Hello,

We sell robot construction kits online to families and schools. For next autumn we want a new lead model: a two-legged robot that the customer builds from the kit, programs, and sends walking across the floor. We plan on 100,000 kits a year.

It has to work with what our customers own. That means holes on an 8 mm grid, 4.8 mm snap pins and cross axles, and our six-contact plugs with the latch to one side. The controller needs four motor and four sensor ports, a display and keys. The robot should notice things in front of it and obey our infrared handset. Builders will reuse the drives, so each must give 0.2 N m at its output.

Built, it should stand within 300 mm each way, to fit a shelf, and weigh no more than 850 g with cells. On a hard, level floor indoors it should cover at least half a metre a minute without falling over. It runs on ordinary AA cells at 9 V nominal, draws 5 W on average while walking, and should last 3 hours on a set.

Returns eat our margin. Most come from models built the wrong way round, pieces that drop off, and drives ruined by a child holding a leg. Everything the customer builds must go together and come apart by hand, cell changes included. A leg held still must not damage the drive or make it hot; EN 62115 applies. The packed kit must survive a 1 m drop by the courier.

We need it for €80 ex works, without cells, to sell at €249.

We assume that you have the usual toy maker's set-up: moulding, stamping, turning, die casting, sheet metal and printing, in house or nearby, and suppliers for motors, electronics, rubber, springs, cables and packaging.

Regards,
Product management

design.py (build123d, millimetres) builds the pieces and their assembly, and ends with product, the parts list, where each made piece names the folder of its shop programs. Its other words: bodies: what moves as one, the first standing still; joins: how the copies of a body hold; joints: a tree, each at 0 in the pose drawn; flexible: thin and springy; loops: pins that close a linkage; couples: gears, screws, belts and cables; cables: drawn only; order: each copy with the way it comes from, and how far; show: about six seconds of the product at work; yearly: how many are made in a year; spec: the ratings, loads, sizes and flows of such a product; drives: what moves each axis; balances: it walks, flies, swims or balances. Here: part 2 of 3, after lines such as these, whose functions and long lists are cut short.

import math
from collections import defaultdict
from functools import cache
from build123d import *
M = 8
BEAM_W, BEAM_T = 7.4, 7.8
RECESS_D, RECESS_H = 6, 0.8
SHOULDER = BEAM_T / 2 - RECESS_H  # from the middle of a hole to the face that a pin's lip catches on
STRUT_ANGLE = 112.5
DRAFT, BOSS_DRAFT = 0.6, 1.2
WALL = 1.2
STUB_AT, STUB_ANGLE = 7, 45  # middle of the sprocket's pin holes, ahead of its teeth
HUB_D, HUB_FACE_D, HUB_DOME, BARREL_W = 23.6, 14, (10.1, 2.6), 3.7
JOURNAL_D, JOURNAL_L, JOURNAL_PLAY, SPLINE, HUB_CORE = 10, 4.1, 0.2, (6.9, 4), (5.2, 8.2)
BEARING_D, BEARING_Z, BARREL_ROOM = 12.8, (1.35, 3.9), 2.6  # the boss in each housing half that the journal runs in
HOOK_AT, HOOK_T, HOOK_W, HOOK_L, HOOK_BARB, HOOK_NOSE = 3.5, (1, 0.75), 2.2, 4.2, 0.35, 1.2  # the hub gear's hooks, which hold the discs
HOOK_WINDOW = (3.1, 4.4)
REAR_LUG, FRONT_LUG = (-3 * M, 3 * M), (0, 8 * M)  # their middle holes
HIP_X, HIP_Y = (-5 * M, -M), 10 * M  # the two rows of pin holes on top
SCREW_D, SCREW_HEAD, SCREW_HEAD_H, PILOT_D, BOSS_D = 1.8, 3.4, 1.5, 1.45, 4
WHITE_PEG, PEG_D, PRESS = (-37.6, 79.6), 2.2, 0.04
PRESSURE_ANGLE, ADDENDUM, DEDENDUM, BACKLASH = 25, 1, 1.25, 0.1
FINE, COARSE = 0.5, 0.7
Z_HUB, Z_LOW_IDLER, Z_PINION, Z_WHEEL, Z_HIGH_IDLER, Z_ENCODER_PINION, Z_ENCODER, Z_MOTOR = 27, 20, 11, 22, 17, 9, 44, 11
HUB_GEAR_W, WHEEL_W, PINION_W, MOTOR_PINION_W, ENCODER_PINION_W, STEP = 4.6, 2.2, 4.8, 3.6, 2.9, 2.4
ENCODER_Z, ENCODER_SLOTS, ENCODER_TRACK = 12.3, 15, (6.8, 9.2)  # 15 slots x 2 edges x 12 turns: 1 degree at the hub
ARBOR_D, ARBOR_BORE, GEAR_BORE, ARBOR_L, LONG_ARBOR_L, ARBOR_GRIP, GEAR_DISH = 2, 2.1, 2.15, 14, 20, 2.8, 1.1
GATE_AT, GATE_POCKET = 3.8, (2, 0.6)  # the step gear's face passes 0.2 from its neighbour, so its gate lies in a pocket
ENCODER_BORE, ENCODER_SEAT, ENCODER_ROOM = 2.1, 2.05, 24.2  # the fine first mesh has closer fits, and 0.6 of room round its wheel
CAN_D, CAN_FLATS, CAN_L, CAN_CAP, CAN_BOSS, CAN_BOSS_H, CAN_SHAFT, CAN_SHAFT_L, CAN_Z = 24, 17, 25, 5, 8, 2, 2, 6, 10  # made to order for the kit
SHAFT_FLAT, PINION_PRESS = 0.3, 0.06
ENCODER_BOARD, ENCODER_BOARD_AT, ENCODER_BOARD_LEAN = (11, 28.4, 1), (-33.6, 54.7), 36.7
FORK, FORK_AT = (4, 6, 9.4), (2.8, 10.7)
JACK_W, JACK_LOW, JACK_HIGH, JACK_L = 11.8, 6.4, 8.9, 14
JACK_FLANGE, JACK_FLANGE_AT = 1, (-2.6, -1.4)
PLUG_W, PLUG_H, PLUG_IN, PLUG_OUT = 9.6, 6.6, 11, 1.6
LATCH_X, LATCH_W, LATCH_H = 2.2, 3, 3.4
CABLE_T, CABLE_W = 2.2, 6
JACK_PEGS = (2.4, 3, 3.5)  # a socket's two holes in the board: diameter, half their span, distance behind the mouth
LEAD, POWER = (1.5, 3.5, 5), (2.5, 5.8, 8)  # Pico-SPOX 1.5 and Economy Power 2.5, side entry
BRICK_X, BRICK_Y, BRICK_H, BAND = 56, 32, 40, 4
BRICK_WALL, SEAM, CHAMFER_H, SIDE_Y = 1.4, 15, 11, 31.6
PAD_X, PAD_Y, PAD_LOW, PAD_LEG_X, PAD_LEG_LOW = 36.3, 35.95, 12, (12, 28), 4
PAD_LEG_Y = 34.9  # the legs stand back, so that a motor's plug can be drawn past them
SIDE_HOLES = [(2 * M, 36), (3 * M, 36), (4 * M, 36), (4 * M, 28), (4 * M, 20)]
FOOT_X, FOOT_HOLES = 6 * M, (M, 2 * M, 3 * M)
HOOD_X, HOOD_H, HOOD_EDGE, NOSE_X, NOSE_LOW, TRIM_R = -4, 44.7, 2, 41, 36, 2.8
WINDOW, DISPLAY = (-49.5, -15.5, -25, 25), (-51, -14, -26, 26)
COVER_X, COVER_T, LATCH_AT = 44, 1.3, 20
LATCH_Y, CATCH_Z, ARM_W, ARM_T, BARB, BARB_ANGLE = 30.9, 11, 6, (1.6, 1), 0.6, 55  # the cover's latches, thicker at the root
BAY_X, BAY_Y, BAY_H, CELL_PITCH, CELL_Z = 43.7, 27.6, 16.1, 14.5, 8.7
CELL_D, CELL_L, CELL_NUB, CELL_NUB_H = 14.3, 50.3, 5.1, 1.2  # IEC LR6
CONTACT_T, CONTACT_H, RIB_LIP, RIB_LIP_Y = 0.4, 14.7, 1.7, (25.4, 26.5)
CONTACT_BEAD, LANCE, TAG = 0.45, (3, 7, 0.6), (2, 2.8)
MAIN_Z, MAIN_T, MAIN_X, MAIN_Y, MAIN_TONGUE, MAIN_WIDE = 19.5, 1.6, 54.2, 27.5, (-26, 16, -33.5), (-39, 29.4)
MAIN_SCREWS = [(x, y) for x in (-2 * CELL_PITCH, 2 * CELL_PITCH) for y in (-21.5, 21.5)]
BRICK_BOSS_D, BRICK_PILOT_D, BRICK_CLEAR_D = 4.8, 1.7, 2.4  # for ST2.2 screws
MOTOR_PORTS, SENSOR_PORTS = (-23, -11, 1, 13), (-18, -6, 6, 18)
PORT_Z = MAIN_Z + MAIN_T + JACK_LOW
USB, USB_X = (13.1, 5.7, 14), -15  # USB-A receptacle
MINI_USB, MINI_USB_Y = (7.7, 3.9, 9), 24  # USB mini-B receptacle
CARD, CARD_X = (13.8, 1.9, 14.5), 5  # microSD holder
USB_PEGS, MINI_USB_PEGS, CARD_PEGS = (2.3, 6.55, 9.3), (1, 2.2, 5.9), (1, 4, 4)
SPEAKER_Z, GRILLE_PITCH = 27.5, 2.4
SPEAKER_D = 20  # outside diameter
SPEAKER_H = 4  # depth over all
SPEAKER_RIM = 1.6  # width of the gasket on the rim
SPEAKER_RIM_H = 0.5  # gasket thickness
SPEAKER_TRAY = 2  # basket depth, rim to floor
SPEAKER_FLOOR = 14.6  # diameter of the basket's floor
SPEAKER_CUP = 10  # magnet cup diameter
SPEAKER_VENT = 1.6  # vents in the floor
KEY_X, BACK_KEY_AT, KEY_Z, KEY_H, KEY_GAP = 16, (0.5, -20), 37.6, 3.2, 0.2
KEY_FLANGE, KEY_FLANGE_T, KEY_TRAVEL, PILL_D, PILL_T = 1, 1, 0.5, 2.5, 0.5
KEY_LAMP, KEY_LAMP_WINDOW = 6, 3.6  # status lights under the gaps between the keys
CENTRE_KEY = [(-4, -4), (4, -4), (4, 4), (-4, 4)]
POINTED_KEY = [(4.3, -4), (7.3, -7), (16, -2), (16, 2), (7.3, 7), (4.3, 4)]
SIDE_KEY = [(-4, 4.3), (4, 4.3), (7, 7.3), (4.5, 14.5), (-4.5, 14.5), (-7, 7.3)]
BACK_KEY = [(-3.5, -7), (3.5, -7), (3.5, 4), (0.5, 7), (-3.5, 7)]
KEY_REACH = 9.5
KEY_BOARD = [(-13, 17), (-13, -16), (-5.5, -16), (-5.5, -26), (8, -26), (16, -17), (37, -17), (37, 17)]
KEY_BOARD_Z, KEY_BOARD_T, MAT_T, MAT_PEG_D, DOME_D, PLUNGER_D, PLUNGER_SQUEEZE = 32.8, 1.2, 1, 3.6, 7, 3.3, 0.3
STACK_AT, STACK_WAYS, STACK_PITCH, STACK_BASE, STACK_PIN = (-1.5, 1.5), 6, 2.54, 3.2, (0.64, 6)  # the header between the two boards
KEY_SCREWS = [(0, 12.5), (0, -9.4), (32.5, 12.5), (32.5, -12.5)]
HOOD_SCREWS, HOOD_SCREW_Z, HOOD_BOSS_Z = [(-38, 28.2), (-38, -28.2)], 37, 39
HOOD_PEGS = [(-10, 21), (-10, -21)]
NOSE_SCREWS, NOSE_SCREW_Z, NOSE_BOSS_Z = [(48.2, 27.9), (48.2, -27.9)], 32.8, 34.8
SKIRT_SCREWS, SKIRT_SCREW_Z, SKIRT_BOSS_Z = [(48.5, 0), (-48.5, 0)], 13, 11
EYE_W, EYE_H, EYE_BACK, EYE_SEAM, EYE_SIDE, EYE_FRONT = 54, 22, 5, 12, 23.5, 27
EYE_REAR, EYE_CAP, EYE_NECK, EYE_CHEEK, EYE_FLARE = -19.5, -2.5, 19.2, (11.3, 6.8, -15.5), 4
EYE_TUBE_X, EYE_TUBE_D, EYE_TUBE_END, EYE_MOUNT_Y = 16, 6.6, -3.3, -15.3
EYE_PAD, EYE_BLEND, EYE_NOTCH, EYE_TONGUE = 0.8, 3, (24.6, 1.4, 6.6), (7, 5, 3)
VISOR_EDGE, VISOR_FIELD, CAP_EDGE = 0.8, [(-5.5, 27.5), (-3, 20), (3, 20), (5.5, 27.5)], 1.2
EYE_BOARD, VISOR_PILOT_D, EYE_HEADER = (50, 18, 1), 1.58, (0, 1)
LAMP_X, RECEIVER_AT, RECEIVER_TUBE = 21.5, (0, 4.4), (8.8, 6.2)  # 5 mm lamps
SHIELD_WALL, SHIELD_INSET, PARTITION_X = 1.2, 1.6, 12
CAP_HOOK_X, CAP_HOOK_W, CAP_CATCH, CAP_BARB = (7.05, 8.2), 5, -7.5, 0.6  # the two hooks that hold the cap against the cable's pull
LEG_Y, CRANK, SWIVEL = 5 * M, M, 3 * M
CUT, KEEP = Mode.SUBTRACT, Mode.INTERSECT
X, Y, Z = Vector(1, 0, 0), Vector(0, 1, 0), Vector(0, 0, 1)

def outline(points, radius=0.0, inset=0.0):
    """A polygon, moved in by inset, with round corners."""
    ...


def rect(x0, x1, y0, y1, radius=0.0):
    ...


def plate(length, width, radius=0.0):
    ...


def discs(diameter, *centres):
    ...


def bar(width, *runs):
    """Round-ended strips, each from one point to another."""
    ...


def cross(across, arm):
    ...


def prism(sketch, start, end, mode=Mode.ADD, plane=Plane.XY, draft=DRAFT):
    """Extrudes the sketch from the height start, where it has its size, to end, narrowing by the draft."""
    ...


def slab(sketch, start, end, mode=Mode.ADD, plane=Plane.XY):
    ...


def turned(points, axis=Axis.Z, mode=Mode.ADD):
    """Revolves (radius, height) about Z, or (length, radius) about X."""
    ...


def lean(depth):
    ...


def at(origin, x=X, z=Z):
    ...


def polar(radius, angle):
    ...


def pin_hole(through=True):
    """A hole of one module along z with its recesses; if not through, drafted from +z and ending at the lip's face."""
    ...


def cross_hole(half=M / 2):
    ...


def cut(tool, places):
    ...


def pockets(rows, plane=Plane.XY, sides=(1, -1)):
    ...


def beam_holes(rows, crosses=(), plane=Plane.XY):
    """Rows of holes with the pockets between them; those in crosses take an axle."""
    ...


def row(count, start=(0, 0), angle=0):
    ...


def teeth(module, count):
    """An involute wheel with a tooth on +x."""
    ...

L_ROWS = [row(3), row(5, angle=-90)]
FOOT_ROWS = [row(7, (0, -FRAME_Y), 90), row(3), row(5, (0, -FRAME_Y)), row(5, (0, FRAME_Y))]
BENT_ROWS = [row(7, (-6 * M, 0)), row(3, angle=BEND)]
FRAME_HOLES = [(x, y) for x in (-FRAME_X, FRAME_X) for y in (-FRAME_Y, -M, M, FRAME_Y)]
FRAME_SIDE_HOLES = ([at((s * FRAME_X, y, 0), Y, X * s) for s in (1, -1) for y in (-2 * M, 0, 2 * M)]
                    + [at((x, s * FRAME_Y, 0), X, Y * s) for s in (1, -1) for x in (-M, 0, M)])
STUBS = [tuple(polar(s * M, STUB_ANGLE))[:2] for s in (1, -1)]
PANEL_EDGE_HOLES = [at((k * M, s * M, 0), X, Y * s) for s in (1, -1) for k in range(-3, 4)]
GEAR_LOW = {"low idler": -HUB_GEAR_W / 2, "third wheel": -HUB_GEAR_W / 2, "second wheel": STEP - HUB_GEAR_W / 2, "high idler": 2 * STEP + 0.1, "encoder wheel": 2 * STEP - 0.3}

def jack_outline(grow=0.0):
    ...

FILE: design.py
def hook_slots():
    """Room for the hub gear's hooks in the back of a disc, and for them to spring"""
    low, half = JOURNAL_L - M, HOOK_W / 2 + 0.15
    with BuildPart() as slots:
        for angle in range(0, 360, 90):
            prism(Rot(0, 0, angle) * rect(SPLINE[0] / 2, HOOK_AT + HOOK_T[1] + HOOK_BARB + 0.02, -half, half), low, low + HOOK_L + HOOK_NOSE + 0.2)
            slab(Rot(0, 0, angle) * rect(HOOK_AT, CRANK, -half, half), low, -SHOULDER)
    return slots.part


def make_hub_disc():
    """About its parting, the middle of the four pin holes. Its spline is pressed into the hub gear, whose hooks catch under two of its four small windows."""
    holes, low = [tuple(polar(CRANK, a))[:2] for a in range(0, 360, 90)], JOURNAL_L - M
    with BuildPart() as disc:
        with BuildSketch(Plane.XZ) as section:
            with BuildLine():
                Polyline((HUB_FACE_D / 2, BEAM_T / 2), (0, BEAM_T / 2), (0, low), (HUB_D / 2 - 0.1, low), (HUB_D / 2, 0))
                ThreePointArc((HUB_D / 2, 0), HUB_DOME, (HUB_FACE_D / 2, BEAM_T / 2))
            make_face()
        revolve(section.sketch, Axis.Z)
        prism(discs(RECESS_D + 2, *holes) & discs(HUB_D - 0.1), 0, BEAM_T / 2)
        prism(bar(RECESS_D / 2, *[(hole, Vector(hole) * 2) for hole in holes]), M / 2, SHOULDER, CUT)  # the recesses open to the rim, which is too thin to fill
        cut(pin_hole(), [Pos(p) for p in holes])
        add(hook_slots(), mode=CUT)
        for angle in range(0, 360, 90):
            prism(Rot(0, 0, angle) * rect(*HOOK_WINDOW, -HOOK_W / 2 - 0.05, HOOK_W / 2 + 0.05), M / 2, low + HOOK_L - 0.05, CUT)
        prism(cross(*SPLINE), low, 0.1 - M)
        cut(cross_hole(M), [Pos()])
        prism(bar(3, *[[polar(r, a) for r in HUB_CORE] for a in range(45, 360, 90)]), low, 0.6, CUT)  # cored from behind
    return disc.part


HOOKS = {side: [at((0, 0, 0), way * s, Z * side) for s in (1, -1)] for side, way in ((1, X), (-1, Y))}


def under_barb():
    """The groove through the hub gear that lies under the barb of one hook"""
    with BuildPart() as groove:
        prism(rect(SPLINE[1] / 2, HOOK_AT, -HOOK_W / 2, HOOK_W / 2), JOURNAL_L + HOOK_L, -JOURNAL_L - 1, draft=-DRAFT)
    return groove.part


def make_hub_gear():
    catch, tip, barb = JOURNAL_L + HOOK_L, JOURNAL_L + HOOK_L + HOOK_NOSE, HOOK_AT - HOOK_BARB
    side_view = [(HOOK_AT, JOURNAL_L), (HOOK_AT + HOOK_T[0], JOURNAL_L), (HOOK_AT + HOOK_T[1], catch), (HOOK_AT + HOOK_T[1] - 0.2, tip), (HOOK_AT, tip), (barb, catch + 0.3), (barb, catch), (HOOK_AT, catch)]
    with BuildPart() as hook:
        slab(outline(side_view), -HOOK_W, HOOK_W, plane=Plane.XZ)
        prism(plate(2 * JOURNAL_D, HOOK_W), JOURNAL_L, tip, KEEP)
    with BuildPart() as gear:
        slab(teeth(COARSE, Z_HUB), -HUB_GEAR_W / 2, HUB_GEAR_W / 2)
        for side in (1, -1):  # the housing's bearings reach into these dishes
            slab(discs(BEARING_D + 1.2), side * (HUB_GEAR_W / 2 - GEAR_DISH), side * M, CUT)
        slab(discs(JOURNAL_D), -JOURNAL_L, JOURNAL_L)
        for side in (1, -1):
            prism(cross(*(size - PRESS for size in SPLINE)), side * JOURNAL_L, 0, CUT)
        add([place * hook.part for place in HOOKS[1] + HOOKS[-1]])
        cut(under_barb(), HOOKS[1] + HOOKS[-1])
    return gear.part


def make_idler(count, width):
    with BuildPart() as gear:
        slab(teeth(COARSE, count), 0, width)
        if width > 3:
            for face, depth in ((0, GEAR_DISH), (width, -GEAR_DISH)):
                slab(discs(COARSE * count - 4.4) - discs(BOSS_D + 0.4), face, face + depth, CUT)
        slab(discs(GEAR_BORE), 0, width, CUT)
    return gear.part


def make_step_gear():
    with BuildPart() as gear:
        slab(teeth(COARSE, Z_PINION), 0, PINION_W)
        slab(teeth(COARSE, Z_WHEEL), PINION_W, PINION_W + WHEEL_W)
        slab(discs(BOSS_D + 0.6), PINION_W + WHEEL_W - GEAR_DISH, M, CUT)
        slab(discs(GATE_POCKET[0], (GATE_AT, 0)), PINION_W + WHEEL_W - GATE_POCKET[1], M, CUT)
        slab(discs(GEAR_BORE), 0, M, CUT)
    return gear.part


def make_encoder_wheel():
    """The first reduction wheel; the light barrier looks through its slots."""
    pinion = ENCODER_Z - GEAR_LOW["encoder wheel"]
    with BuildSketch() as slots:
        with PolarLocations(sum(ENCODER_TRACK) / 2, ENCODER_SLOTS):
            Rectangle(ENCODER_TRACK[1] - ENCODER_TRACK[0], math.pi * sum(ENCODER_TRACK) / 2 / ENCODER_SLOTS)
    with BuildPart() as wheel:
        slab(teeth(COARSE, Z_ENCODER_PINION), 0, ENCODER_PINION_W)
        prism(discs(COARSE * (Z_ENCODER_PINION + 2 * ADDENDUM) + 0.3), pinion, ENCODER_PINION_W, draft=BOSS_DRAFT)
        slab(teeth(FINE, Z_ENCODER), pinion, pinion + WHEEL_W)
        slab(slots.sketch, pinion, pinion + WHEEL_W, CUT)
        slab(discs(ENCODER_BORE), 0, pinion + WHEEL_W, CUT)
    return wheel.part


def beyond_flat(press=0.0):
    return rect(CAN_SHAFT / 2 - SHAFT_FLAT - press / 2, CAN_SHAFT, -CAN_SHAFT, CAN_SHAFT)


def make_motor_pinion():
    with BuildPart() as pinion:
        slab(teeth(FINE, Z_MOTOR), 0, MOTOR_PINION_W)
        slab(discs(CAN_SHAFT - PINION_PRESS) - beyond_flat(PINION_PRESS), 0, M, CUT)
    return pinion.part


def make_encoder_board():
    with BuildPart() as board:
        slab(plate(*ENCODER_BOARD[:2]), 0, ENCODER_BOARD[2])
    return board.part


def make_light_barrier():
    with BuildPart() as fork:
        slab(plate(*FORK[:2]), 0, FORK[2])
        slab(plate(FORK[0], WHEEL_W + 0.8), 1, FORK[2], CUT)
    return fork.part


def make_can():
    with BuildPart() as can:
        slab(discs(CAN_D) & plate(CAN_D + 1, CAN_FLATS), 0, CAN_CAP - CAN_L)
        fillet(can.edges().group_by(Axis.Z)[-1], 0.9)
        slab(discs(CAN_D - 1) & plate(CAN_D, CAN_FLATS - 1), CAN_CAP - CAN_L, -CAN_L)
        slab(discs(CAN_BOSS), -CAN_L - CAN_BOSS_H, CAN_BOSS_H)
        for x in (-CAN_D / 3, CAN_D / 3):  # terminals
            slab(rect(x - 0.2, x + 0.2, -1.2, 1.2), -CAN_L, -CAN_L - 2.5)
        slab(discs(CAN_SHAFT + 0.06), -CAN_L + 1, CAN_BOSS_H, CUT)
    return can.part


def make_dowel(diameter, start, end):
    with BuildPart() as dowel:
        slab(discs(diameter), start, end)
        chamfer(dowel.edges().filter_by(GeomType.CIRCLE), 0.2)
    return dowel.part


def make_can_shaft():
    with BuildPart() as shaft:
        add(make_dowel(CAN_SHAFT, 1.1 - CAN_L, CAN_SHAFT_L))
        slab(beyond_flat(), CAN_BOSS_H + 0.1, CAN_SHAFT_L, CUT)
    return shaft.part


def make_screw(diameter, length, head, high):
    """A thread-forming pan head screw with a cross recess."""
    r = diameter / 2
    with BuildPart() as screw:
        turned([(0, -length), (r / 2, -length), (r, r - length), (r, 0), (head / 2, 0), (head / 2, high * 0.6), (head / 3, high), (0, high)])
        slab(cross(head / 2, head / 8), high / 2, high, CUT)
    return screw.part


# ======== Sockets and plugs

def plug_opening(play):
    """The plug's section with its latch slot."""
    w, h, latch = PLUG_W / 2 + play, PLUG_H / 2 + play, LATCH_W / 2 + play
    return outline([(-w, -h), (w, -h), (w, h), (LATCH_X + latch, h), (LATCH_X + latch, h + LATCH_H), (LATCH_X - latch, h + LATCH_H), (LATCH_X - latch, h), (-w, h)])


def socket_pegs(pegs, underside=0.0):
    """The two pegs or shell legs by which a socket stands in the main board."""
    hole, half, back = pegs
    slab(discs(hole * 0.9, (-half, -back), (half, -back)), -underside - 0.2, MAIN_T + 0.4 - underside, plane=Plane.XZ)


def peg_holes(pegs, mouth, way):
    _, half, back = pegs
    return [tuple(Vector(mouth) - way * back + Z.cross(way) * side * half)[:2] for side in (1, -1)]


def make_jack(flange=False):
    with BuildPart() as jack:
        slab(jack_outline(), 0, -JACK_L)
        if flange:
            slab(jack_outline(JACK_FLANGE), *JACK_FLANGE_AT)
        else:
            socket_pegs(JACK_PEGS, -JACK_LOW)
        slab(plug_opening(0.1), 0, -PLUG_IN, CUT)
        slab(rect(LATCH_X - LATCH_W / 2 - 0.1, LATCH_X + LATCH_W / 2 + 0.1, 0, PLUG_H / 2 + LATCH_H + 0.8), -1.2, -PLUG_IN, CUT)  # the latch catches behind this lip
    return jack.part


def make_plug():
    top = PLUG_H / 2
    latch = [(top, -PLUG_IN + 0.5), (top + LATCH_H + 0.5, -2), (top + LATCH_H + 0.5, -1.25), (top + LATCH_H, -1.25), (top + LATCH_H, 0.5), (top + LATCH_H + 1, PLUG_OUT + 3),
             (top + LATCH_H + 0.2, PLUG_OUT + 3), (top + LATCH_H - 0.8, -1.5), (top, -PLUG_IN + 2.5)]
    with BuildPart() as plug:
        slab(plate(PLUG_W, PLUG_H, 0.4), PLUG_OUT, -PLUG_IN)
        slab(outline(latch), LATCH_X - LATCH_W / 2, LATCH_X + LATCH_W / 2, plane=Plane.YZ)
        slab(plate(CABLE_W + 0.4, CABLE_T + 0.4), PLUG_OUT, -1, CUT)
    return plug.part


def lead_plug_section(ways, series, tight=0.0):
    """A plug with its key on top."""
    pitch, high, _ = series
    half, key = (ways + 1) * pitch / 2 - 0.5, pitch / 3
    return outline([(-half, 0.6), (half, 0.6), (half, high - 0.6), (key, high - 0.6), (key, high), (-key, high), (-key, high - 0.6), (-half, high - 0.6)], inset=-tight)


def make_header(ways, series=LEAD):
    """It stands on y = 0 and opens toward +z."""
    pitch, high, deep = series
    with BuildPart() as header:
        slab(Pos(0, high / 2) * plate((ways + 1) * pitch, high), 0, -deep)
        slab(lead_plug_section(ways, series), 0, pitch - deep, CUT)
    return header.part


def make_lead_plug(ways, series=LEAD):
    pitch, _, deep = series
    with BuildPart() as plug:
        slab(lead_plug_section(ways, series, PRESS / 4), pitch - deep, pitch)
    return plug.part


# ======== Controller

SHELL_X = BRICK_X - BAND  # the white shells end here, under the grey trim
CEILING = BRICK_H - BRICK_WALL
MAIN_TOP = MAIN_Z + MAIN_T
MAT_TOP = KEY_BOARD_Z + KEY_BOARD_T + MAT_T
CELL_X = [(k - 2.5) * CELL_PITCH for k in range(6)]
KEY_SPOTS = [(KEY_X, 0), (KEY_X + KEY_REACH, 0), (KEY_X - KEY_REACH, 0), (KEY_X, KEY_REACH), (KEY_X, -KEY_REACH), BACK_KEY_AT]
KEY_LAMPS = [(KEY_X + s * KEY_LAMP, t * KEY_LAMP) for s in (1, -1) for t in (1, -1)]
BRIDGES = {1: [(CELL_X[k] + CELL_X[k + 1]) / 2 for k in (1, 3)], -1: [(CELL_X[k] + CELL_X[k + 1]) / 2 for k in (0, 2, 4)]}  # by the wall that they stand at
SIDE_MOUTH = MAIN_TONGUE[2] - 0.7
RIBBON_SLOT = (-13.2, -11.6, -7, 7)
SIDE = Plane.XZ  # a view of the right side: heights along its normal run toward -y


def end_profile(inset, top):
    """The side view of the lower half, with its two chamfers."""
    x, knee = BRICK_X - inset, CHAMFER_H + inset * math.tan(math.radians(22.5))
    return outline([(x, top), (x, knee), (x - knee + inset, inset), (-x + knee - inset, inset), (-x, knee), (-x, top)])


def base_pockets():
    """Room for the pins' lips over each foot and for the skirts' screws, and the ledges that the cover's latches and the contacts' lances catch on"""
    with BuildPart() as rooms:
        for s in (1, -1):
            for t in (1, -1):
                prism(rect(s * (FOOT_X - 2.85), s * (FOOT_X + 2.85), t * (M - 2.85), t * (3 * M + 2.85)), SEAM, M / 2 + SHOULDER)
                for inner, floor in ((SIDE_Y - 1.6, CATCH_Z), (LATCH_Y + 1.5, PAD_LEG_LOW + BRICK_WALL)):
                    prism(rect(s * (PAD_LEG_X[0] + WALL), s * (PAD_LEG_X[1] - WALL), t * inner, t * (PAD_LEG_Y - WALL)), SEAM, floor)
            for x in BRIDGES[s]:
                prism(rect(x - LANCE[0] / 2 - 0.7, x + LANCE[0] / 2 + 0.7, s * (BAY_Y - 0.6), s * (BAY_Y + WALL + 0.3)), BAY_H + WALL, CELL_Z - 0.1)
        slab(discs(SCREW_HEAD + 0.5, *SKIRT_SCREWS), SEAM, SKIRT_SCREW_Z)
    return rooms.part


def make_brick_base():
    r = BEAM_W / 2
    with BuildPart() as base:
        prism(plate(2 * SHELL_X, 2 * SIDE_Y), SEAM, 0)
        slab(end_profile(BAND, SEAM) + rect(-BAY_X - WALL, BAY_X + WALL, BAND, SEAM), -PAD_Y, PAD_Y, KEEP, SIDE)
        prism(plate(2 * (BAY_X + WALL), 2 * (BAY_Y + WALL)), SEAM, BAY_H + WALL)
        with BuildPart() as pads:
            prism(plate(2 * PAD_X, 2 * PAD_Y), SEAM, PAD_LOW)
            chamfer(pads.edges().filter_by(Axis.Y).group_by(Axis.Z)[0], 2.5)
        for s in (1, -1):
            prism(rect(s * PAD_LEG_X[0], s * PAD_LEG_X[1], -PAD_LEG_Y, PAD_LEG_Y), SEAM, PAD_LEG_LOW)
        for s in (1, -1):
            for t in (1, -1):  # four feet, each with three pin holes
                holes = [(s * FOOT_X, t * y) for y in FOOT_HOLES]
                prism(rect(s * (FOOT_X - r), s * (FOOT_X + r + 0.1), t * (M - r - 0.1), t * (3 * M + r + 0.1), 2), SEAM, 0.1)
                cut(pin_hole(False), [at((*p, M / 2), X, -Z) for p in holes])
                pockets([holes], Plane.XY.offset(M / 2), [-1])
            prism(rect(-BAY_X + 1, BAY_X - 1, s * (BAY_Y + WALL), s * (SIDE_Y - 1.3)), BAND, SEAM - 1.3, CUT)
            for x in (-LATCH_AT, LATCH_AT):
                prism(rect(x - ARM_W / 2 - 0.4, x + ARM_W / 2 + 0.4, s * (BAY_Y + WALL + 0.5), s * (LATCH_Y + 0.15)), BAND, CATCH_Z, CUT)
        prism(discs(BOSS_D + 0.5, *SKIRT_SCREWS), 0, SKIRT_BOSS_Z, CUT)
        slab(discs(SCREW_D + 0.3, *SKIRT_SCREWS), 0, SEAM, CUT)
        add(base_pockets(), mode=CUT)
        prism(plate(2 * BAY_X, 2 * BAY_Y), 0, BAY_H, CUT)  # the cell bay
        for side, places in ((1, (-3, -2, 0, 2, 3)), (-1, (-3, -1, 1, 3))):  # T ribs that the contacts slide in behind
            for x in (k * CELL_PITCH for k in places):
                prism(rect(x - 0.6, x + 0.6, side * (BAY_Y - 1.4), side * (BAY_Y + 0.3)), BAY_H + 0.3, BAND)
                prism(rect(max(x - RIB_LIP, -BAY_X - 0.4), min(x + RIB_LIP, BAY_X + 0.4), side * RIB_LIP_Y[0], side * RIB_LIP_Y[1]), BAY_H + 0.3, BAND)
        prism(discs(BRICK_BOSS_D, *MAIN_SCREWS), BAY_H + 0.5, MAIN_Z)
        slab(discs(BRICK_CLEAR_D, *MAIN_SCREWS), BAY_H, MAIN_Z, CUT)
        for x in (CELL_X[0], CELL_X[-1]):  # for the end contacts' solder tags
            slab(rect(x - TAG[0] / 2 - 0.5, x + TAG[0] / 2 + 0.5, CONTACT_Y - WALL, CONTACT_Y), BAY_H, MAIN_Z, CUT)
    return base.part


BARB_SLOPE = 1 / math.tan(math.radians(BARB_ANGLE))


def latch_windows():
    """A window under each latch's hook, which also frees the latch to spring"""
    with BuildPart() as windows:
        for x in (-LATCH_AT, LATCH_AT):
            for s in (1, -1):
                prism(rect(x - ARM_W / 2 - 1, x + ARM_W / 2 + 1, s * (LATCH_Y - lean(CATCH_Z)), s * (LATCH_Y + 1.4)), 0, CATCH_Z + BARB * BARB_SLOPE)
                barb = [(LATCH_Y - 1, CATCH_Z - BARB_SLOPE), (LATCH_Y + 1, CATCH_Z + BARB_SLOPE), (LATCH_Y - 1, CATCH_Z + BARB_SLOPE)]
                slab(outline([(s * y, z) for y, z in barb]), x - ARM_W, x + ARM_W, CUT, Plane.YZ)
    return windows.part


def make_cell_cover():
    """Four ramped barbs hold it with about 20 N; a pull of about 8 N at one side's two finger tabs frees it."""
    tip, top = LATCH_Y + BARB, CATCH_Z + 2.2
    hook = [(LATCH_Y - ARM_T[0], 1), (tip, 1), (tip, CATCH_Z + BARB * BARB_SLOPE), (tip - 0.01, CATCH_Z + BARB + 0.1), (LATCH_Y - 0.1, top), (LATCH_Y - ARM_T[1], top)]
    with BuildPart() as cover:
        prism(plate(2 * COVER_X, 2 * BRICK_Y), BAND - 0.1, 0)
        for x in (-LATCH_AT, LATCH_AT):  # finger tabs
            with BuildPart() as tab:
                prism(rect(x - 6, x + 6, -PAD_LEG_Y + 0.2, PAD_LEG_Y - 0.2), BAND - 0.1, 0.5)
                fillet(tab.edges().filter_by(Axis.Y).group_by(Axis.Z)[0], 2.5)
        prism(plate(2 * COVER_X + 2, 2 * (BRICK_Y - COVER_T)), BAND, COVER_T, CUT)
        for x in (-LATCH_AT, LATCH_AT):  # latches
            for s in (1, -1):
                prism(rect(x - ARM_W / 2 - 1, x + ARM_W / 2 + 1, s * (LATCH_Y - 1), s * (LATCH_Y + 0.3)), BAND, COVER_T, CUT)
                with BuildPart() as latch:
                    slab(outline([(s * y, z) for y, z in hook]), x - ARM_W, x + ARM_W, plane=Plane.YZ)
                    prism(rect(x - ARM_W / 2, x + ARM_W / 2, -PAD_Y, PAD_Y), 1, top, KEEP)
        add(latch_windows(), mode=CUT)
    return cover.part


def trim_plan(start, end, wall=0.0):
    """The grey trim from above, between two x; the corners at the controller's end are round."""
    with BuildSketch() as plan:
        add(rect(start, end, -BRICK_Y + wall, BRICK_Y - wall))
        fillet(plan.vertices().filter_by(lambda v: abs(v.X) > SHELL_X), TRIM_R - wall * 0.8)
    return plan.sketch


def skirt_room():
    with BuildPart() as room:
        prism(trim_plan(0, BRICK_X - BRICK_WALL, BRICK_WALL), SEAM, 0)
        slab(end_profile(BRICK_WALL, SEAM), -PAD_Y, PAD_Y, KEEP, SIDE)
        slab(end_profile(BAND - 0.1, SEAM) + rect(0, BAY_X + WALL + 0.1, BAND - 0.1, SEAM), -PAD_Y, PAD_Y, plane=SIDE)
    return room.part


def make_brick_skirt():
    """The grey trim under one end, notched for two feet."""
    with BuildPart() as skirt:
        prism(trim_plan(COVER_X + 0.2, BRICK_X), SEAM, 0)
        add(skirt_room(), mode=CUT)
        for t in (1, -1):
            prism(rect(0, FOOT_X + M / 2, t * (M / 2 - 0.1), t * (3.5 * M + 0.1)), 0, SEAM, CUT)
        prism(discs(BOSS_D + 0.2, SKIRT_SCREWS[0]), 0, SKIRT_BOSS_Z)
        prism(discs(PILOT_D + 0.03, SKIRT_SCREWS[0]), SKIRT_BOSS_Z, SKIRT_BOSS_Z - 4.6, CUT)
        slab(end_profile(0, SEAM), -PAD_Y, PAD_Y, KEEP, SIDE)
    return skirt.part


def key_opening():
    arms = [Pos(KEY_X, 0) * Rot(0, 0, turn) * outline(key, inset=-KEY_GAP) for key in (POINTED_KEY, SIDE_KEY) for turn in (0, 180)]
    return Pos(KEY_X, 0) * plate(2 * POINTED_KEY[1][0], 2 * POINTED_KEY[1][0]) + arms + Pos(BACK_KEY_AT) * outline(BACK_KEY, inset=-KEY_GAP)


def brick_top_room():
    with BuildPart() as room:
        prism(plate(2 * (SHELL_X - BRICK_WALL), 2 * (SIDE_Y - BRICK_WALL)), SEAM, CEILING)
        prism(plate(7 * M + 1, 2 * (PAD_Y - BRICK_WALL)), SEAM, CEILING)
        prism(rect(-SHELL_X - 0.5, -SHELL_X + 3, -29.6, 29.6), SEAM, PORT_Z + JACK_HIGH + 0.3)  # open ends for the sockets
        prism(rect(SHELL_X - 3, SHELL_X + 0.5, -24.6, 24.6), SEAM, CEILING)
    return room.part


NOSE_STEP = [(NOSE_X, BRICK_H), (NOSE_X + 3, NOSE_LOW), (BRICK_X, NOSE_LOW), (BRICK_X, BRICK_H)]


def make_brick_top():
    inner, r = 4 * M - SHOULDER, BEAM_W / 2
    with BuildPart() as top:
        prism(plate(2 * SHELL_X, 2 * SIDE_Y), SEAM, BRICK_H)
        prism(plate(2 * PAD_X, 2 * PAD_Y), SEAM, BRICK_H)
        add(brick_top_room(), mode=CUT)
        for s in (1, -1):
            for t in (1, -1):  # an L of five pin holes at each corner of the pads
                prism(rect(s * (2 * M - r), s * (4 * M + r), t * inner, t * (PAD_Y - 1)), CEILING + 0.3, SIDE_HOLES[0][1] - r)
                prism(rect(s * (4 * M - r - 0.2), s * (4 * M + r), t * inner, t * (PAD_Y - 1)), CEILING + 0.3, SEAM + 1.3)
        for t in (1, -1):
            side = Plane((0, t * 4 * M, 0), X * -t, Y * t)
            for s in (1, -1):
                holes = [(s * x, z) for x, z in SIDE_HOLES]
                cut(pin_hole(False), [side.location * Pos(p) for p in holes])
                pockets([holes], side, [1])
                slab(rect(s * (PAD_X + 3), s * (SHELL_X - 3.5), SEAM, NOSE_LOW - 3), -0.7, 1, CUT, side)  # sunk field
        # Left: speaker slots. Right: USB socket and card slot.
        for k in range(-3, 4):
            z, half = SPEAKER_Z + k * GRILLE_PITCH, math.sqrt(9.2 ** 2 - (k * GRILLE_PITCH) ** 2)
            for a, b in ([(-half, -3.5), (3.5, half)] if abs(k) < 2 else [(-half, half)]):
                slab(rect(a, b, z - 0.5, z + 0.5), -PAD_Y, -BRICK_Y, CUT, SIDE)
        for (width, high, _), x in ((USB, USB_X), (CARD, CARD_X)):
            slab(rect(x - width / 2, x + width / 2, MAIN_TOP, MAIN_TOP + high), BRICK_Y, PAD_Y, CUT, SIDE)
        slab(outline(NOSE_STEP), -PAD_Y, PAD_Y, CUT, SIDE)
        slab(key_opening() + rect(*RIBBON_SLOT), CEILING - 0.1, BRICK_H, CUT)
        # Bosses for the screws of boards and trim, and for the hood's pegs
        for places, end in ((MAIN_SCREWS, MAIN_TOP), (KEY_SCREWS, MAT_TOP)):
            prism(discs(BRICK_BOSS_D, *places), CEILING + 0.3, end)
        prism(discs(BRICK_PILOT_D + 0.1, *MAIN_SCREWS), MAIN_TOP, MAIN_TOP + 11, CUT)
        slab(discs(MAT_PEG_D, *KEY_SCREWS), MAT_TOP, MAT_TOP - MAT_T)
        prism(discs(PILOT_D + 0.05, *KEY_SCREWS), MAT_TOP - MAT_T, BRICK_H - 1, CUT)
        prism(discs(BOSS_D + 1.6, *HOOD_SCREWS), CEILING + 0.3, HOOD_SCREW_Z)
        prism(discs(BOSS_D + 0.3, *HOOD_SCREWS), BRICK_H, HOOD_BOSS_Z, CUT)
        slab(discs(SCREW_D + 0.3, *HOOD_SCREWS), HOOD_SCREW_Z, BRICK_H, CUT)
        prism(discs(BOSS_D + 0.4, *HOOD_PEGS), CEILING + 0.3, MAT_TOP + 0.5)
        prism(discs(PEG_D, *HOOD_PEGS), BRICK_H, MAT_TOP, CUT)
        prism(discs(BOSS_D + 2, *NOSE_SCREWS), NOSE_LOW, NOSE_SCREW_Z)
        slab(discs(BOSS_D + 0.2, *NOSE_SCREWS), NOSE_LOW, NOSE_BOSS_Z, CUT)
        slab(discs(SCREW_D + 0.3, *NOSE_SCREWS), NOSE_SCREW_Z, NOSE_LOW, CUT)
    return top.part


def trim(start, end, top, wall):
    """The outside of the hood or nose between two x, with chamfered top edges; with a wall, the room inside."""
    with BuildPart() as part:
        prism(trim_plan(start, end, wall), SEAM, top - wall)
        chamfer(part.edges().group_by(Axis.Z)[-1], HOOD_EDGE - wall * 0.6)
    return part.part


def hood_room():
    with BuildPart() as room:
        add(trim(-BRICK_X + BRICK_WALL, HOOD_X - 3.5, HOOD_H, BRICK_WALL))
        prism(rect(-SHELL_X - 0.05, 0, -PAD_Y, PAD_Y), SEAM, BRICK_H)
    return room.part

def nose_room():
    with BuildPart() as room:
        add(trim(NOSE_X - 6, BRICK_X - BRICK_WALL, BRICK_H + 0.2, BRICK_WALL))
        prism(rect(0, SHELL_X + 0.05, -PAD_Y, PAD_Y), SEAM, NOSE_LOW)
        slab(outline([(NOSE_X - 0.65, BRICK_H + 1), (NOSE_X + 3.1, NOSE_LOW), (0, NOSE_LOW), (0, BRICK_H + 1)]), -PAD_Y, PAD_Y, plane=SIDE)
    return room.part


def make_brick_hood():
    with BuildPart() as hood:
        add(trim(-BRICK_X, HOOD_X + 0.5, HOOD_H, 0))
        slab(outline([(HOOD_X, BRICK_H), (HOOD_X + 2, BRICK_H), (HOOD_X + 2, HOOD_H), (HOOD_X - 4.7, HOOD_H)]), -PAD_Y, PAD_Y, CUT, SIDE)
        add(hood_room(), mode=CUT)
        slab(rect(*WINDOW, 1), BRICK_H, HOOD_H, CUT)
        slab(rect(MOTOR_PORTS[0] - 5.6, MOTOR_PORTS[-1] + 5.6, MAIN_TOP + 0.5, PORT_Z + JACK_HIGH), -BRICK_X - 1, -SHELL_X - 1, CUT, Plane.YZ)
        slab(Pos(MINI_USB_Y, MAIN_TOP + MINI_USB[1] / 2) * plate(*MINI_USB[:2], 0.8), -BRICK_X - 1, -SHELL_X - 1, CUT, Plane.YZ)
        prism(discs(PEG_D, *HOOD_PEGS), HOOD_H - 1.2, MAT_TOP + 1)  # two pegs locate it, two screws hold it
        prism(discs(BOSS_D, *HOOD_SCREWS), HOOD_H - 1.2, HOOD_BOSS_Z)
        for x, y in HOOD_SCREWS:  # each boss is joined to the wall
            prism(rect(x - BOSS_D / 2 + 0.2, x + BOSS_D / 2 - 0.2, y, math.copysign(BRICK_Y - BRICK_WALL, y)), HOOD_H - 1.3, BRICK_H + 0.2)
        prism(discs(PILOT_D + 0.03, *HOOD_SCREWS), HOOD_BOSS_Z, HOOD_H - 1, CUT)
    return hood.part


def make_brick_nose():
    with BuildPart() as nose:
        add(trim(NOSE_X - 3, BRICK_X, BRICK_H + 0.2, 0))
        add(nose_room(), mode=CUT)
        for y in SENSOR_PORTS:
            slab(Pos(y, PORT_Z) * (plug_opening(0.3) + Pos(0, 1) * plug_opening(0.3)), SHELL_X + 1, BRICK_X + 1, CUT, Plane.YZ)
        prism(discs(BOSS_D, *NOSE_SCREWS), BRICK_H - 1, NOSE_BOSS_Z)
        for x, y in NOSE_SCREWS:  # each boss is joined to the wall
            prism(rect(x - BOSS_D / 2 + 0.2, x + BOSS_D / 2 - 0.2, y, math.copysign(BRICK_Y - BRICK_WALL, y)), BRICK_H - 1.1, NOSE_LOW + 0.2)
        prism(discs(PILOT_D + 0.03, *NOSE_SCREWS), NOSE_BOSS_Z, BRICK_H - 0.7, CUT)
    return nose.part


def key_cap(shape, spot, low=0.0):
    with BuildPart() as cap:
        prism(outline(shape, 0.6), low, KEY_H)
        chamfer(cap.edges().group_by(Axis.Z)[-1], 0.3)
        slab(discs(PLUNGER_D - PLUNGER_SQUEEZE, spot), 0, KEY_H - 1.2, CUT)
    return cap.part


def make_key(shape, spot=(0, 0)):
    """Its flange lies under the housing's face; a key of the cluster has none toward its neighbours"""
    flange, inner = outline(shape, 1, -KEY_FLANGE), POINTED_KEY[0]
    if any(spot):
        sector = [inner, (inner[0] + KEY_X, inner[1] - KEY_X), (inner[0] + KEY_X, KEY_X - inner[1]), (inner[0], -inner[1])]
        flange &= Rot(0, 0, math.degrees(math.atan2(spot[1], spot[0]))) * outline(sector, 0.6)
    with BuildPart() as key:
        slab(flange - discs(PLUNGER_D, spot), 0, KEY_FLANGE_T)
        add(key_cap(shape, spot))
    return key.part


CENTRE_FLANGE_Z = -KEY_TRAVEL - 0.2 - KEY_FLANGE_T


def make_centre_key():
    """Its flange lies under the four keys round it, below their travel"""
    with BuildPart() as key:
        slab(outline(CENTRE_KEY, 1, -KEY_FLANGE), CENTRE_FLANGE_Z, CENTRE_FLANGE_Z + KEY_FLANGE_T)
        add(key_cap(CENTRE_KEY, (0, 0), CENTRE_FLANGE_Z))
        prism(discs(DOME_D - 1), CENTRE_FLANGE_Z, 0, CUT)
    return key.part


def make_key_mat():
    """Each key stands on a dome, which springs it back; pressed, the carbon pill that is moulded in under its stem bridges two pads."""
    r, top = DOME_D / 2, KEY_Z - KEY_BOARD_Z - KEY_BOARD_T
    with BuildPart() as dome:
        turned([(r, 0), (r, MAT_T), (2.2, top - 1), (2.2, top), (PLUNGER_D / 2, top), (PLUNGER_D / 2, top + KEY_H - 1.2), (0, top + KEY_H - 1.2),
                (0, KEY_TRAVEL + PILL_T), (PILL_D / 2, KEY_TRAVEL + PILL_T), (1.4, top - 1.4), (1.7, top - 1.4), (r - 0.7, MAT_T - 0.2), (r - 0.7, 0)])
    with BuildPart() as mat:
        slab(outline(KEY_BOARD) & rect(KEY_BOARD[2][0], BRICK_X, -BRICK_Y, BRICK_Y), 0, MAT_T)
        slab(discs(DOME_D - 0.4, *KEY_SPOTS) + discs(MAT_PEG_D + 0.1, *KEY_SCREWS) + discs(KEY_LAMP_WINDOW, *KEY_LAMPS), 0, MAT_T, CUT)
        add([Pos(p) * dome.part for p in KEY_SPOTS])
    return mat.part


def make_pill():
    with BuildPart() as pill:
        slab(discs(PILL_D), KEY_TRAVEL, KEY_TRAVEL + PILL_T)
    return pill.part


def stack_pins(size):
    with BuildSketch() as pins:
        with GridLocations(STACK_PITCH, STACK_PITCH, 2, STACK_WAYS):
            Rectangle(size, size)
    return pins.sketch


def make_stack_header():
    with BuildPart() as header:
        slab(plate(2 * STACK_PITCH, STACK_WAYS * STACK_PITCH), 0, STACK_BASE)
        slab(stack_pins(STACK_PIN[0]), STACK_BASE, STACK_BASE + STACK_PIN[1])
    return header.part


def make_stack_socket():
    with BuildPart() as socket:
        slab(plate(2 * STACK_PITCH, STACK_WAYS * STACK_PITCH), STACK_BASE, KEY_BOARD_Z - MAIN_TOP)
        slab(stack_pins(1), STACK_BASE, STACK_BASE + STACK_PIN[1] + 0.5, CUT)
    return socket.part


def make_key_board():
    with BuildPart() as board:
        slab(outline(KEY_BOARD, 1) - discs(SCREW_D + 0.2, *KEY_SCREWS), 0, KEY_BOARD_T)
    return board.part


MAIN_BOARD = [(-MAIN_X, -MAIN_WIDE[1]), (MAIN_WIDE[0], -MAIN_WIDE[1]), (MAIN_WIDE[0] + 2, -MAIN_Y),
              (MAIN_TONGUE[0], -MAIN_Y), (MAIN_TONGUE[0], MAIN_TONGUE[2]), (MAIN_TONGUE[1], MAIN_TONGUE[2]), (MAIN_TONGUE[1], -MAIN_Y),
              (SHELL_X - 2, -MAIN_Y), (SHELL_X - 2, -24), (MAIN_X, -24), (MAIN_X, 24), (SHELL_X - 2, 24), (SHELL_X - 2, MAIN_Y),
              (MAIN_WIDE[0] + 2, MAIN_Y), MAIN_WIDE, (-MAIN_X, MAIN_WIDE[1])]
# The sockets on the main board: piece, pegs, mouth, the way it opens, and how high its origin is
SOCKETS = ([("Board socket", JACK_PEGS, (s * MAIN_X, y), X * s, JACK_LOW) for s, ports in ((-1, MOTOR_PORTS), (1, SENSOR_PORTS)) for y in ports]
           + [("Mini USB socket", MINI_USB_PEGS, (-MAIN_X, MINI_USB_Y), -X, 0), ("USB socket", USB_PEGS, (USB_X, SIDE_MOUTH), -Y, 0), ("Card holder", CARD_PEGS, (CARD_X, SIDE_MOUTH), -Y, 0)])


def make_main_board():
    with BuildPart() as board:
        slab(outline(MAIN_BOARD, 1) - discs(BRICK_CLEAR_D, *MAIN_SCREWS), 0, MAIN_T)
        for _, pegs, mouth, way, _ in SOCKETS:
            slab(discs(pegs[0], *peg_holes(pegs, mouth, way)), 0, MAIN_T, CUT)
    return board.part


def make_display():
    x0, x1, y0, y1 = WINDOW
    with BuildPart() as display:
        slab(rect(*DISPLAY), 0, HOOD_H - BRICK_H - BRICK_WALL)
        slab(rect(x0 + 0.1, x1 - 0.1, y0 + 0.1, y1 - 0.1, 1), 0, HOOD_H - BRICK_H - 0.3)  # its lens fills the window
    return display.part


def make_receptacle(width, high, deep, pegs=None):
    """A socket that stands on y = 0 and opens toward +z."""
    with BuildPart() as shell:
        slab(rect(-width / 2, width / 2, 0, high), 0, -deep)
        slab(rect(-width / 2 + 0.4, width / 2 - 0.4, 0.4, high - 0.4), 0, -deep * 0.65, CUT)
        if high > 3:  # tongue
            slab(rect(-width / 2 + 1.2, width / 2 - 1.2, high * 0.5, high * 0.8), -0.5, -deep)
        if pegs:
            socket_pegs(pegs)
    return shell.part


def make_speaker_basket():
    a, b, g = SPEAKER_D / 2 - SPEAKER_RIM - 0.8, SPEAKER_FLOOR / 2, -SPEAKER_RIM_H
    with BuildPart() as basket:
        with BuildSketch(Plane.XZ):  # 0.5 mm sheet, pressed to a tray with a flat rim
            with BuildLine():
                Polyline((0, -SPEAKER_TRAY), (b, -SPEAKER_TRAY), (a, g), (SPEAKER_D / 2, g), (SPEAKER_D / 2, g - 0.5), (a + 0.5, g - 0.5), (b + 0.4, -SPEAKER_TRAY - 0.5), (0, -SPEAKER_TRAY - 0.5), close=True)
            make_face()
        revolve(axis=Axis.Z)
        with PolarLocations((SPEAKER_CUP + SPEAKER_FLOOR) / 4, 6):
            Cylinder(SPEAKER_VENT / 2, 100, mode=Mode.SUBTRACT)
        with Locations((0, 0, -SPEAKER_H)):
            Cylinder(SPEAKER_CUP / 2, SPEAKER_H - SPEAKER_TRAY, align=(Align.CENTER, Align.CENTER, Align.MIN))  # the magnet in its cup
        fillet(basket.edges().group_by(Axis.Z)[0], 0.5)
    return basket.part


def make_speaker_cone():
    a, g, c = SPEAKER_D / 2 - SPEAKER_RIM, -SPEAKER_RIM_H, SPEAKER_CUP * 0.36
    roll, low = 0.07 * SPEAKER_D, -SPEAKER_TRAY + 0.6
    with BuildPart() as cone:
        with BuildSketch(Plane.XZ):  # rim, roll, cone and dome: one curve drawn twice, 0.25 mm apart
            with BuildLine():
                for up in (0, 0.25):
                    Line((a - 0.02, g + up), (a - 0.8, g + up))
                    ThreePointArc((a - 0.8, g + up), (a - 0.8 - roll / 2, g + up + 0.1 * roll), (a - 0.8 - roll, g + up))
                    Line((a - 0.8 - roll, g + up), (c, low + up))
                    ThreePointArc((c, low + up), (c / 2, low + up + 0.19 * c), (0, low + up + 0.25 * c))
                Line((a - 0.02, g), (a - 0.02, g + 0.25))
                Line((0, low + 0.25 * c), (0, low + 0.25 * c + 0.25))
            make_face()
        revolve(axis=Axis.Z)
    return cone.part


def make_speaker_gasket():
    with BuildPart() as gasket:
        Cylinder(SPEAKER_D / 2, SPEAKER_RIM_H, align=(Align.CENTER, Align.CENTER, Align.MAX))
        Cylinder(SPEAKER_D / 2 - SPEAKER_RIM, SPEAKER_RIM_H, align=(Align.CENTER, Align.CENTER, Align.MAX), mode=Mode.SUBTRACT)
    return gasket.part


def make_speaker_terminals():
    wide = (SPEAKER_FLOOR - SPEAKER_CUP) / 2 - 0.6
    with BuildPart() as terminals:
        with Locations((0, -(SPEAKER_FLOOR + SPEAKER_CUP) / 4, -SPEAKER_TRAY - 0.5)):
            Box(SPEAKER_CUP * 0.38, wide, 0.6, align=(Align.CENTER, Align.CENTER, Align.MAX))
        with Locations((-SPEAKER_CUP * 0.1, -(SPEAKER_FLOOR + SPEAKER_CUP) / 4, -SPEAKER_TRAY - 1.1), (SPEAKER_CUP * 0.1, -(SPEAKER_FLOOR + SPEAKER_CUP) / 4, -SPEAKER_TRAY - 1.1)):
            Cylinder(min(wide, SPEAKER_CUP * 0.2) * 0.4, 0.2, align=(Align.CENTER, Align.CENTER, Align.MAX))  # solder
    return terminals.part


def make_cell():
    r = CELL_D / 2
    with BuildPart() as cell:
        turned([(0, 0), (r - 0.4, 0), (r, 0.5), (r, CELL_L - CELL_NUB_H - 0.5), (r - 0.4, CELL_L - CELL_NUB_H), (CELL_NUB / 2, CELL_L - CELL_NUB_H), (CELL_NUB / 2, CELL_L), (0, CELL_L)])
    return cell.part


CONTACT_Y = BAY_Y - lean(BAY_H)
CELL_PLUS_Y = CONTACT_Y - CONTACT_T - 0.6


def make_contact(*poles):
    half, top = (CELL_PITCH * len(poles) - 1.3) / 2, CONTACT_H / 2
    with BuildPart() as contact:
        slab(plate(2 * half, CONTACT_H), 0, CONTACT_T)
        for side in (1, -1):  # beads that fill the slot behind the ribs
            slab(rect(side * (half - 1), side * (half - 0.2), 1 - top, top - 1), CONTACT_T, CONTACT_T + CONTACT_BEAD)
        if len(poles) > 1:  # a lance that springs into a notch of the wall
            slab(outline([(LANCE[1], 0), (0, 0), (0, -LANCE[2])]), -LANCE[0] / 2, LANCE[0] / 2, plane=Plane.YZ)
        else:  # a tag through the bay's roof, where the lead that is soldered on holds it
            slab(rect(-TAG[0] / 2, TAG[0] / 2, top, top + TAG[1]), 0, CONTACT_T)
        for k, pole in enumerate(poles):
            with Locations(((k - (len(poles) - 1) / 2) * CELL_PITCH, 0, CONTACT_T)):
                high = CONTACT_Y - CONTACT_T - (CELL_PLUS_Y if pole == "+" else CELL_L - CELL_PLUS_Y)
                Cone(2.5 if pole == "+" else 4, 2, high, align=(Align.CENTER, Align.CENTER, Align.MIN))
    return contact.part


# ======== Infrared sensor

EYE_SCREWS = [(-EYE_TUBE_X, 0), (EYE_TUBE_X, 0)]
EYE_LAMPS = [(LAMP_X, 0), (-LAMP_X, 0)]
EYE_JACK_Y = 0.5 - (JACK_HIGH - JACK_LOW) / 2
EYE_NECK_END = EYE_REAR - JACK_FLANGE_AT[0] + 0.05


def eye_outline(inset=0.0):
    return bar(EYE_H - 2 * inset, ((-(EYE_W - EYE_H) / 2, 0), ((EYE_W - EYE_H) / 2, 0)))


def sensor_room():
    with BuildPart() as room:
        prism(eye_outline(1.3), EYE_SEAM, EYE_BACK + 2.5)
        prism(plate(EYE_NECK - 2.2, EYE_NECK - 2.2, 1), EYE_BACK + 2.6, EYE_NECK_END + WALL)
        prism(plate(2 * (CAP_HOOK_X[1] + CAP_BARB) + 1, CAP_HOOK_W + 1), EYE_BACK + 2.6, CAP_CATCH - 0.05)  # the ledges for the cap's hooks
    return room.part


def visor_tongue(play=0.0):
    """The seam on top of the head steps back in the middle."""
    wide, narrow, deep = EYE_TONGUE
    with BuildPart() as tongue:
        plan = [(-wide - play, EYE_SEAM), (-narrow - play, EYE_SEAM - deep - play), (narrow + play, EYE_SEAM - deep - play), (wide + play, EYE_SEAM)]
        slab(outline(plan), -EYE_H / 2 + 1.3 + 2 * play, -EYE_H / 2 - 2 * play, plane=SIDE)
    return tongue.part


def cheek_flare(play):
    """The side view of the slanted seam between the sensor's cheeks and its cap."""
    rise = EYE_H / 2 - 1.5 + play
    return outline([(rise, EYE_CAP), (EYE_CHEEK[1] + play, EYE_CAP - EYE_FLARE), (-EYE_CHEEK[1] - play, EYE_CAP - EYE_FLARE), (-rise, EYE_CAP)])


def make_sensor_body():
    holes, r = row(3, (-2 * M, EYE_MOUNT_Y)), BEAM_W / 2
    across = Plane((0, 0, 0), Z, -X)
    with BuildPart() as body:
        prism(eye_outline(), EYE_SEAM, EYE_BACK)
        chamfer(body.edges().group_by(Axis.Z)[0], 2)
        prism(plate(EYE_H - 0.3, EYE_H - 0.3, 2.5), EYE_BACK + 2.5, EYE_CAP)
        prism(plate(EYE_NECK, EYE_NECK, 1.3), EYE_CAP, EYE_NECK_END)
        prism(plate(2 * EYE_CHEEK[0], 2 * EYE_CHEEK[1], 0.5), EYE_BACK, EYE_CHEEK[2])
        with BuildPart() as flare:
            prism(plate(EYE_H - 0.5, EYE_H - 0.5, 2.4), EYE_CAP, EYE_CAP - EYE_FLARE)
            slab(cheek_flare(0), -EYE_H, EYE_H, KEEP, Plane.YZ)
        pad = EYE_BACK - EYE_PAD
        slab(bar(2 * EYE_CHEEK[1], EYE_SCREWS), EYE_BACK, pad)  # the cheeks run on round the tubes
        blend = rect(EYE_CHEEK[0] - 0.5, EYE_CHEEK[0] + EYE_BLEND, pad - EYE_BLEND, pad) - discs(2 * EYE_BLEND + 0.1, (EYE_CHEEK[0] + EYE_BLEND, pad - EYE_BLEND))
        slab(blend + blend.mirror(Plane.YZ), 0.4 - EYE_CHEEK[1], EYE_CHEEK[1] - 0.4, plane=SIDE)
        for side in (1, -1):
            slab(rect(side * EYE_NOTCH[0], side * EYE_W, -EYE_NOTCH[1] / 2, EYE_NOTCH[1] / 2), pad, EYE_NOTCH[2], CUT)
        prism(discs(EYE_TUBE_D, *EYE_SCREWS), EYE_BACK, EYE_TUBE_END)
        with BuildPart() as mount:  # a beam of three holes under the neck
            prism(rect(-BEAM_T / 2, BEAM_T / 2, EYE_MOUNT_Y - r - 0.4, -EYE_NECK / 2 + 0.6), EYE_SEAM, EYE_REAR - 1)
            slab(bar(BEAM_W + 1, ((holes[0][0] + 0.5, EYE_MOUNT_Y), (2 * M, EYE_MOUNT_Y))) + rect(EYE_NECK_END, 2 * M, EYE_MOUNT_Y, 0), -M, M, KEEP, across)
        add([sensor_room(), visor_tongue(0.1)], mode=CUT)
        slab(plate(EYE_NECK + 1, CAP_HOOK_W + 0.4), EYE_REAR, EYE_CHEEK[2], CUT)  # for the roots of the cap's hooks
        prism(rect(-2.6, 2.6, EYE_MOUNT_Y - 2.8, -EYE_H / 2 - 0.1), EYE_SEAM, M / 2, CUT)
        beam_holes([holes], plane=across)
        slab(Pos(0, EYE_JACK_Y) * jack_outline(0.1), EYE_REAR, EYE_CAP, CUT)
        prism(discs(BOSS_D + 0.6, *EYE_SCREWS), EYE_BACK + 2, EYE_SEAM - EYE_BOARD[2])
        prism(discs(SCREW_HEAD + 1, *EYE_SCREWS), EYE_TUBE_END, EYE_BACK + 0.5, CUT)
        prism(discs(SCREW_D + 0.3, *EYE_SCREWS), EYE_SEAM, EYE_BACK, CUT)
    return body.part


def cap_room():
    """For the sensor's neck, its two cheeks and its beam."""
    with BuildPart() as room:
        prism(plate(EYE_NECK + 0.1, EYE_NECK + 0.1, 1.3), EYE_CAP, EYE_REAR - JACK_FLANGE_AT[1] - 0.05)
        prism(plate(EYE_H + 4, 2 * EYE_CHEEK[1] + 0.1), EYE_CAP, EYE_CHEEK[2] - 0.1)
        slab(cheek_flare(0.08), -EYE_H / 2 - 2, EYE_H / 2 + 2, plane=Plane.YZ)
        prism(rect(-M / 2, M / 2, -EYE_H / 2 - 2, 0), EYE_CAP, EYE_NECK_END - 0.1)
    return room.part


def make_sensor_cap():
    (inner, outer), root, tip = CAP_HOOK_X, EYE_CHEEK[2] - 0.1, CAP_CATCH + 2
    side_view = [(inner, root), (outer, root), (outer - 0.08, CAP_CATCH), (outer + CAP_BARB, CAP_CATCH), (outer + CAP_BARB, CAP_CATCH + 0.3), (outer - 0.3, tip), (inner + 0.12, tip)]
    with BuildPart() as cap:
        prism(plate(EYE_H, EYE_H, 2.6), EYE_CAP, EYE_REAR)
        fillet(cap.edges().group_by(Axis.Z)[0], CAP_EDGE)
        add(cap_room(), mode=CUT)
        slab(Pos(0, EYE_JACK_Y) * jack_outline(0.1), EYE_REAR, EYE_CAP, CUT)
        for side in (1, -1):
            slab(rect(side * inner, side * (EYE_NECK / 2 + 0.2), -CAP_HOOK_W / 2, CAP_HOOK_W / 2), EYE_REAR + 1, root)
            with BuildPart() as hook:
                slab(outline([(side * x, z) for x, z in side_view]), -CAP_HOOK_W, CAP_HOOK_W, plane=SIDE)
                prism(plate(EYE_W, CAP_HOOK_W), root, tip, KEEP)
    return cap.part


def visor(wall):
    """The visor's outside, with a shallow V in front; with a wall, the room inside."""
    with BuildPart() as part:
        prism(eye_outline(wall), EYE_SEAM, EYE_FRONT)
        front = [(-EYE_W / 2 - 1, EYE_SIDE - wall), (-6, EYE_FRONT - wall), (6, EYE_FRONT - wall), (EYE_W / 2 + 1, EYE_SIDE - wall)]
        slab(outline([*front, (EYE_W / 2 + 1, 0), (-EYE_W / 2 - 1, 0)]), -EYE_H, EYE_H, KEEP, SIDE)
    return part.part


def make_sensor_visor():
    """Its dye looks black, and lets infrared through."""
    with BuildPart() as lens:
        add(visor(0))
        fillet(lens.edges().filter_by(lambda edge: edge.bounding_box().min.Z > EYE_SIDE - 1), VISOR_EDGE)
        add(visor_tongue())
        with BuildPart(mode=CUT) as field:  # sunk in the top
            slab(outline(VISOR_FIELD), 0, -EYE_H, plane=SIDE)
            prism(eye_outline(0.2), EYE_SEAM, EYE_FRONT + 1, CUT)
        slab(outline([(-5.5, 9.5), (5.5, 9.5), (3, 2), (-3, 2)], 0.8), EYE_FRONT - 0.5, EYE_FRONT + 0.4)  # the receiver's window
        slab(discs(2.4, (0, 5.8)), EYE_FRONT + 0.1, EYE_FRONT + 0.4, CUT)
        add(visor(1.3), mode=CUT)
        prism(discs(BOSS_D + 0.4, *EYE_SCREWS), EYE_SIDE + 1, EYE_SEAM)
        prism(discs(VISOR_PILOT_D, *EYE_SCREWS), EYE_SEAM, EYE_SEAM + 7, CUT)
    return lens.part


def make_light_shield():
    """Two opaque partitions and a tube from the board up to the visor keep the lamps' stray light from the receiver"""
    with BuildPart() as shield:
        height = EYE_H - 2 * SHIELD_INSET
        slab(plate(2 * EYE_TUBE_X, height, 1), EYE_SEAM, EYE_SEAM + SHIELD_WALL)
        for side in (1, -1):
            prism(Pos(side * PARTITION_X, 0) * plate(SHIELD_WALL + 0.2, height - 0.1), EYE_SEAM, EYE_FRONT)
        prism(Pos(RECEIVER_AT) * plate(*(size + 2 * SHIELD_WALL for size in RECEIVER_TUBE), 1.5), EYE_SEAM, EYE_FRONT)
        add(visor(1.35), mode=KEEP)
        prism(Pos(RECEIVER_AT) * plate(*RECEIVER_TUBE, 0.5), EYE_FRONT - 1, EYE_SEAM, CUT)
        slab(discs(BOSS_D + 0.35, *EYE_SCREWS), EYE_SEAM, EYE_FRONT, CUT)  # its ends fork round the visor's bosses
    return shield.part


def make_sensor_board():
    with BuildPart() as board:
        slab(eye_outline((EYE_H - EYE_BOARD[1]) / 2) - discs(SCREW_D + 0.4, *EYE_SCREWS), 0, EYE_BOARD[2])
    return board.part


# ======== Where each copy goes, in the order of assembly

PLACES, BODIES, JOINS, HOLES, PEGS = defaultdict(list), defaultdict(list), [], [], []
# Where a piece has holes, and where it has pins ("snap") and axles ("press") that hold in them
ROUND_HOLES = {"Beam 3": row(3), "Beam 5": row(5), "Beam 7": row(7), "Beam 9": row(9), "Beam 13": row(13), "Beam 15": row(15),
               "L beam": L_ROWS[0] + L_ROWS[1][1:], "Foot beam": FOOT_ROWS[0] + [p for arm in FOOT_ROWS[1:] for p in arm[1:]], "Bent beam": BENT_ROWS[0][1:] + BENT_ROWS[1][1:-1],
               "Frame": FRAME_HOLES + [p.position for p in FRAME_SIDE_HOLES], "Ring pin": [(0, 0)], "Crank pin": [(0, 0)], "Keel hanger": [(0, 0)], "Ankle post": [(0, 0)], "Cross block": [(M, 0)],
               "Connector": [(0, 0)], "Back panel": [p.position for p in PANEL_EDGE_HOLES], "Cheek": row(3, (-M, 0)), "Shoulder guard": row(3, (2 * M, 0)),
               "Sprocket": [(*p, STUB_AT) for p in STUBS], "Hub disc": [(-CRANK, 0)], "Sensor body": [(0, EYE_MOUNT_Y, z) for z in (-2 * M, 0)],
               "Motor shell right": [(x, HIP_Y, M) for x in HIP_X] + [(FRONT_LUG[0], FRONT_LUG[1] + y, M) for y in (-M, M)] + [(REAR_LUG[0], REAR_LUG[1] + y) for y in (-M, M)],
               "Motor shell left": [(x, HIP_Y, -M) for x in HIP_X] + [(FRONT_LUG[0], FRONT_LUG[1] + y, -M) for y in (-M, M)],
               "Controller base": [(s * FOOT_X, t * y, M / 2) for s in (1, -1) for t in (1, -1) for y in FOOT_HOLES],
               "Controller top": [(s * x, t * 4 * M, z) for s in (1, -1) for t in (1, -1) for x, z in SIDE_HOLES]}
CROSS_HOLES = {"Bent beam": [BENT_ROWS[0][0], BENT_ROWS[1][-1]], "Edge block": [(-M, 0), (M, 0)], "Keel hanger": [(-M, 0)], "Cross block": [(0, 0)],
               "Connector bent": [(M, 0), polar(M, STRUT_ANGLE)], "Connector corner": [(M, 0), (0, M)], "Connector straight": [(M, 0), (-M, 0)],
               "Hand gear": [(0, 0)], "Drum": [(0, 0)], "Sprocket": [(0, 0)], "Axle joiner": [(0, 0, -M / 2), (0, 0, M / 2)]}
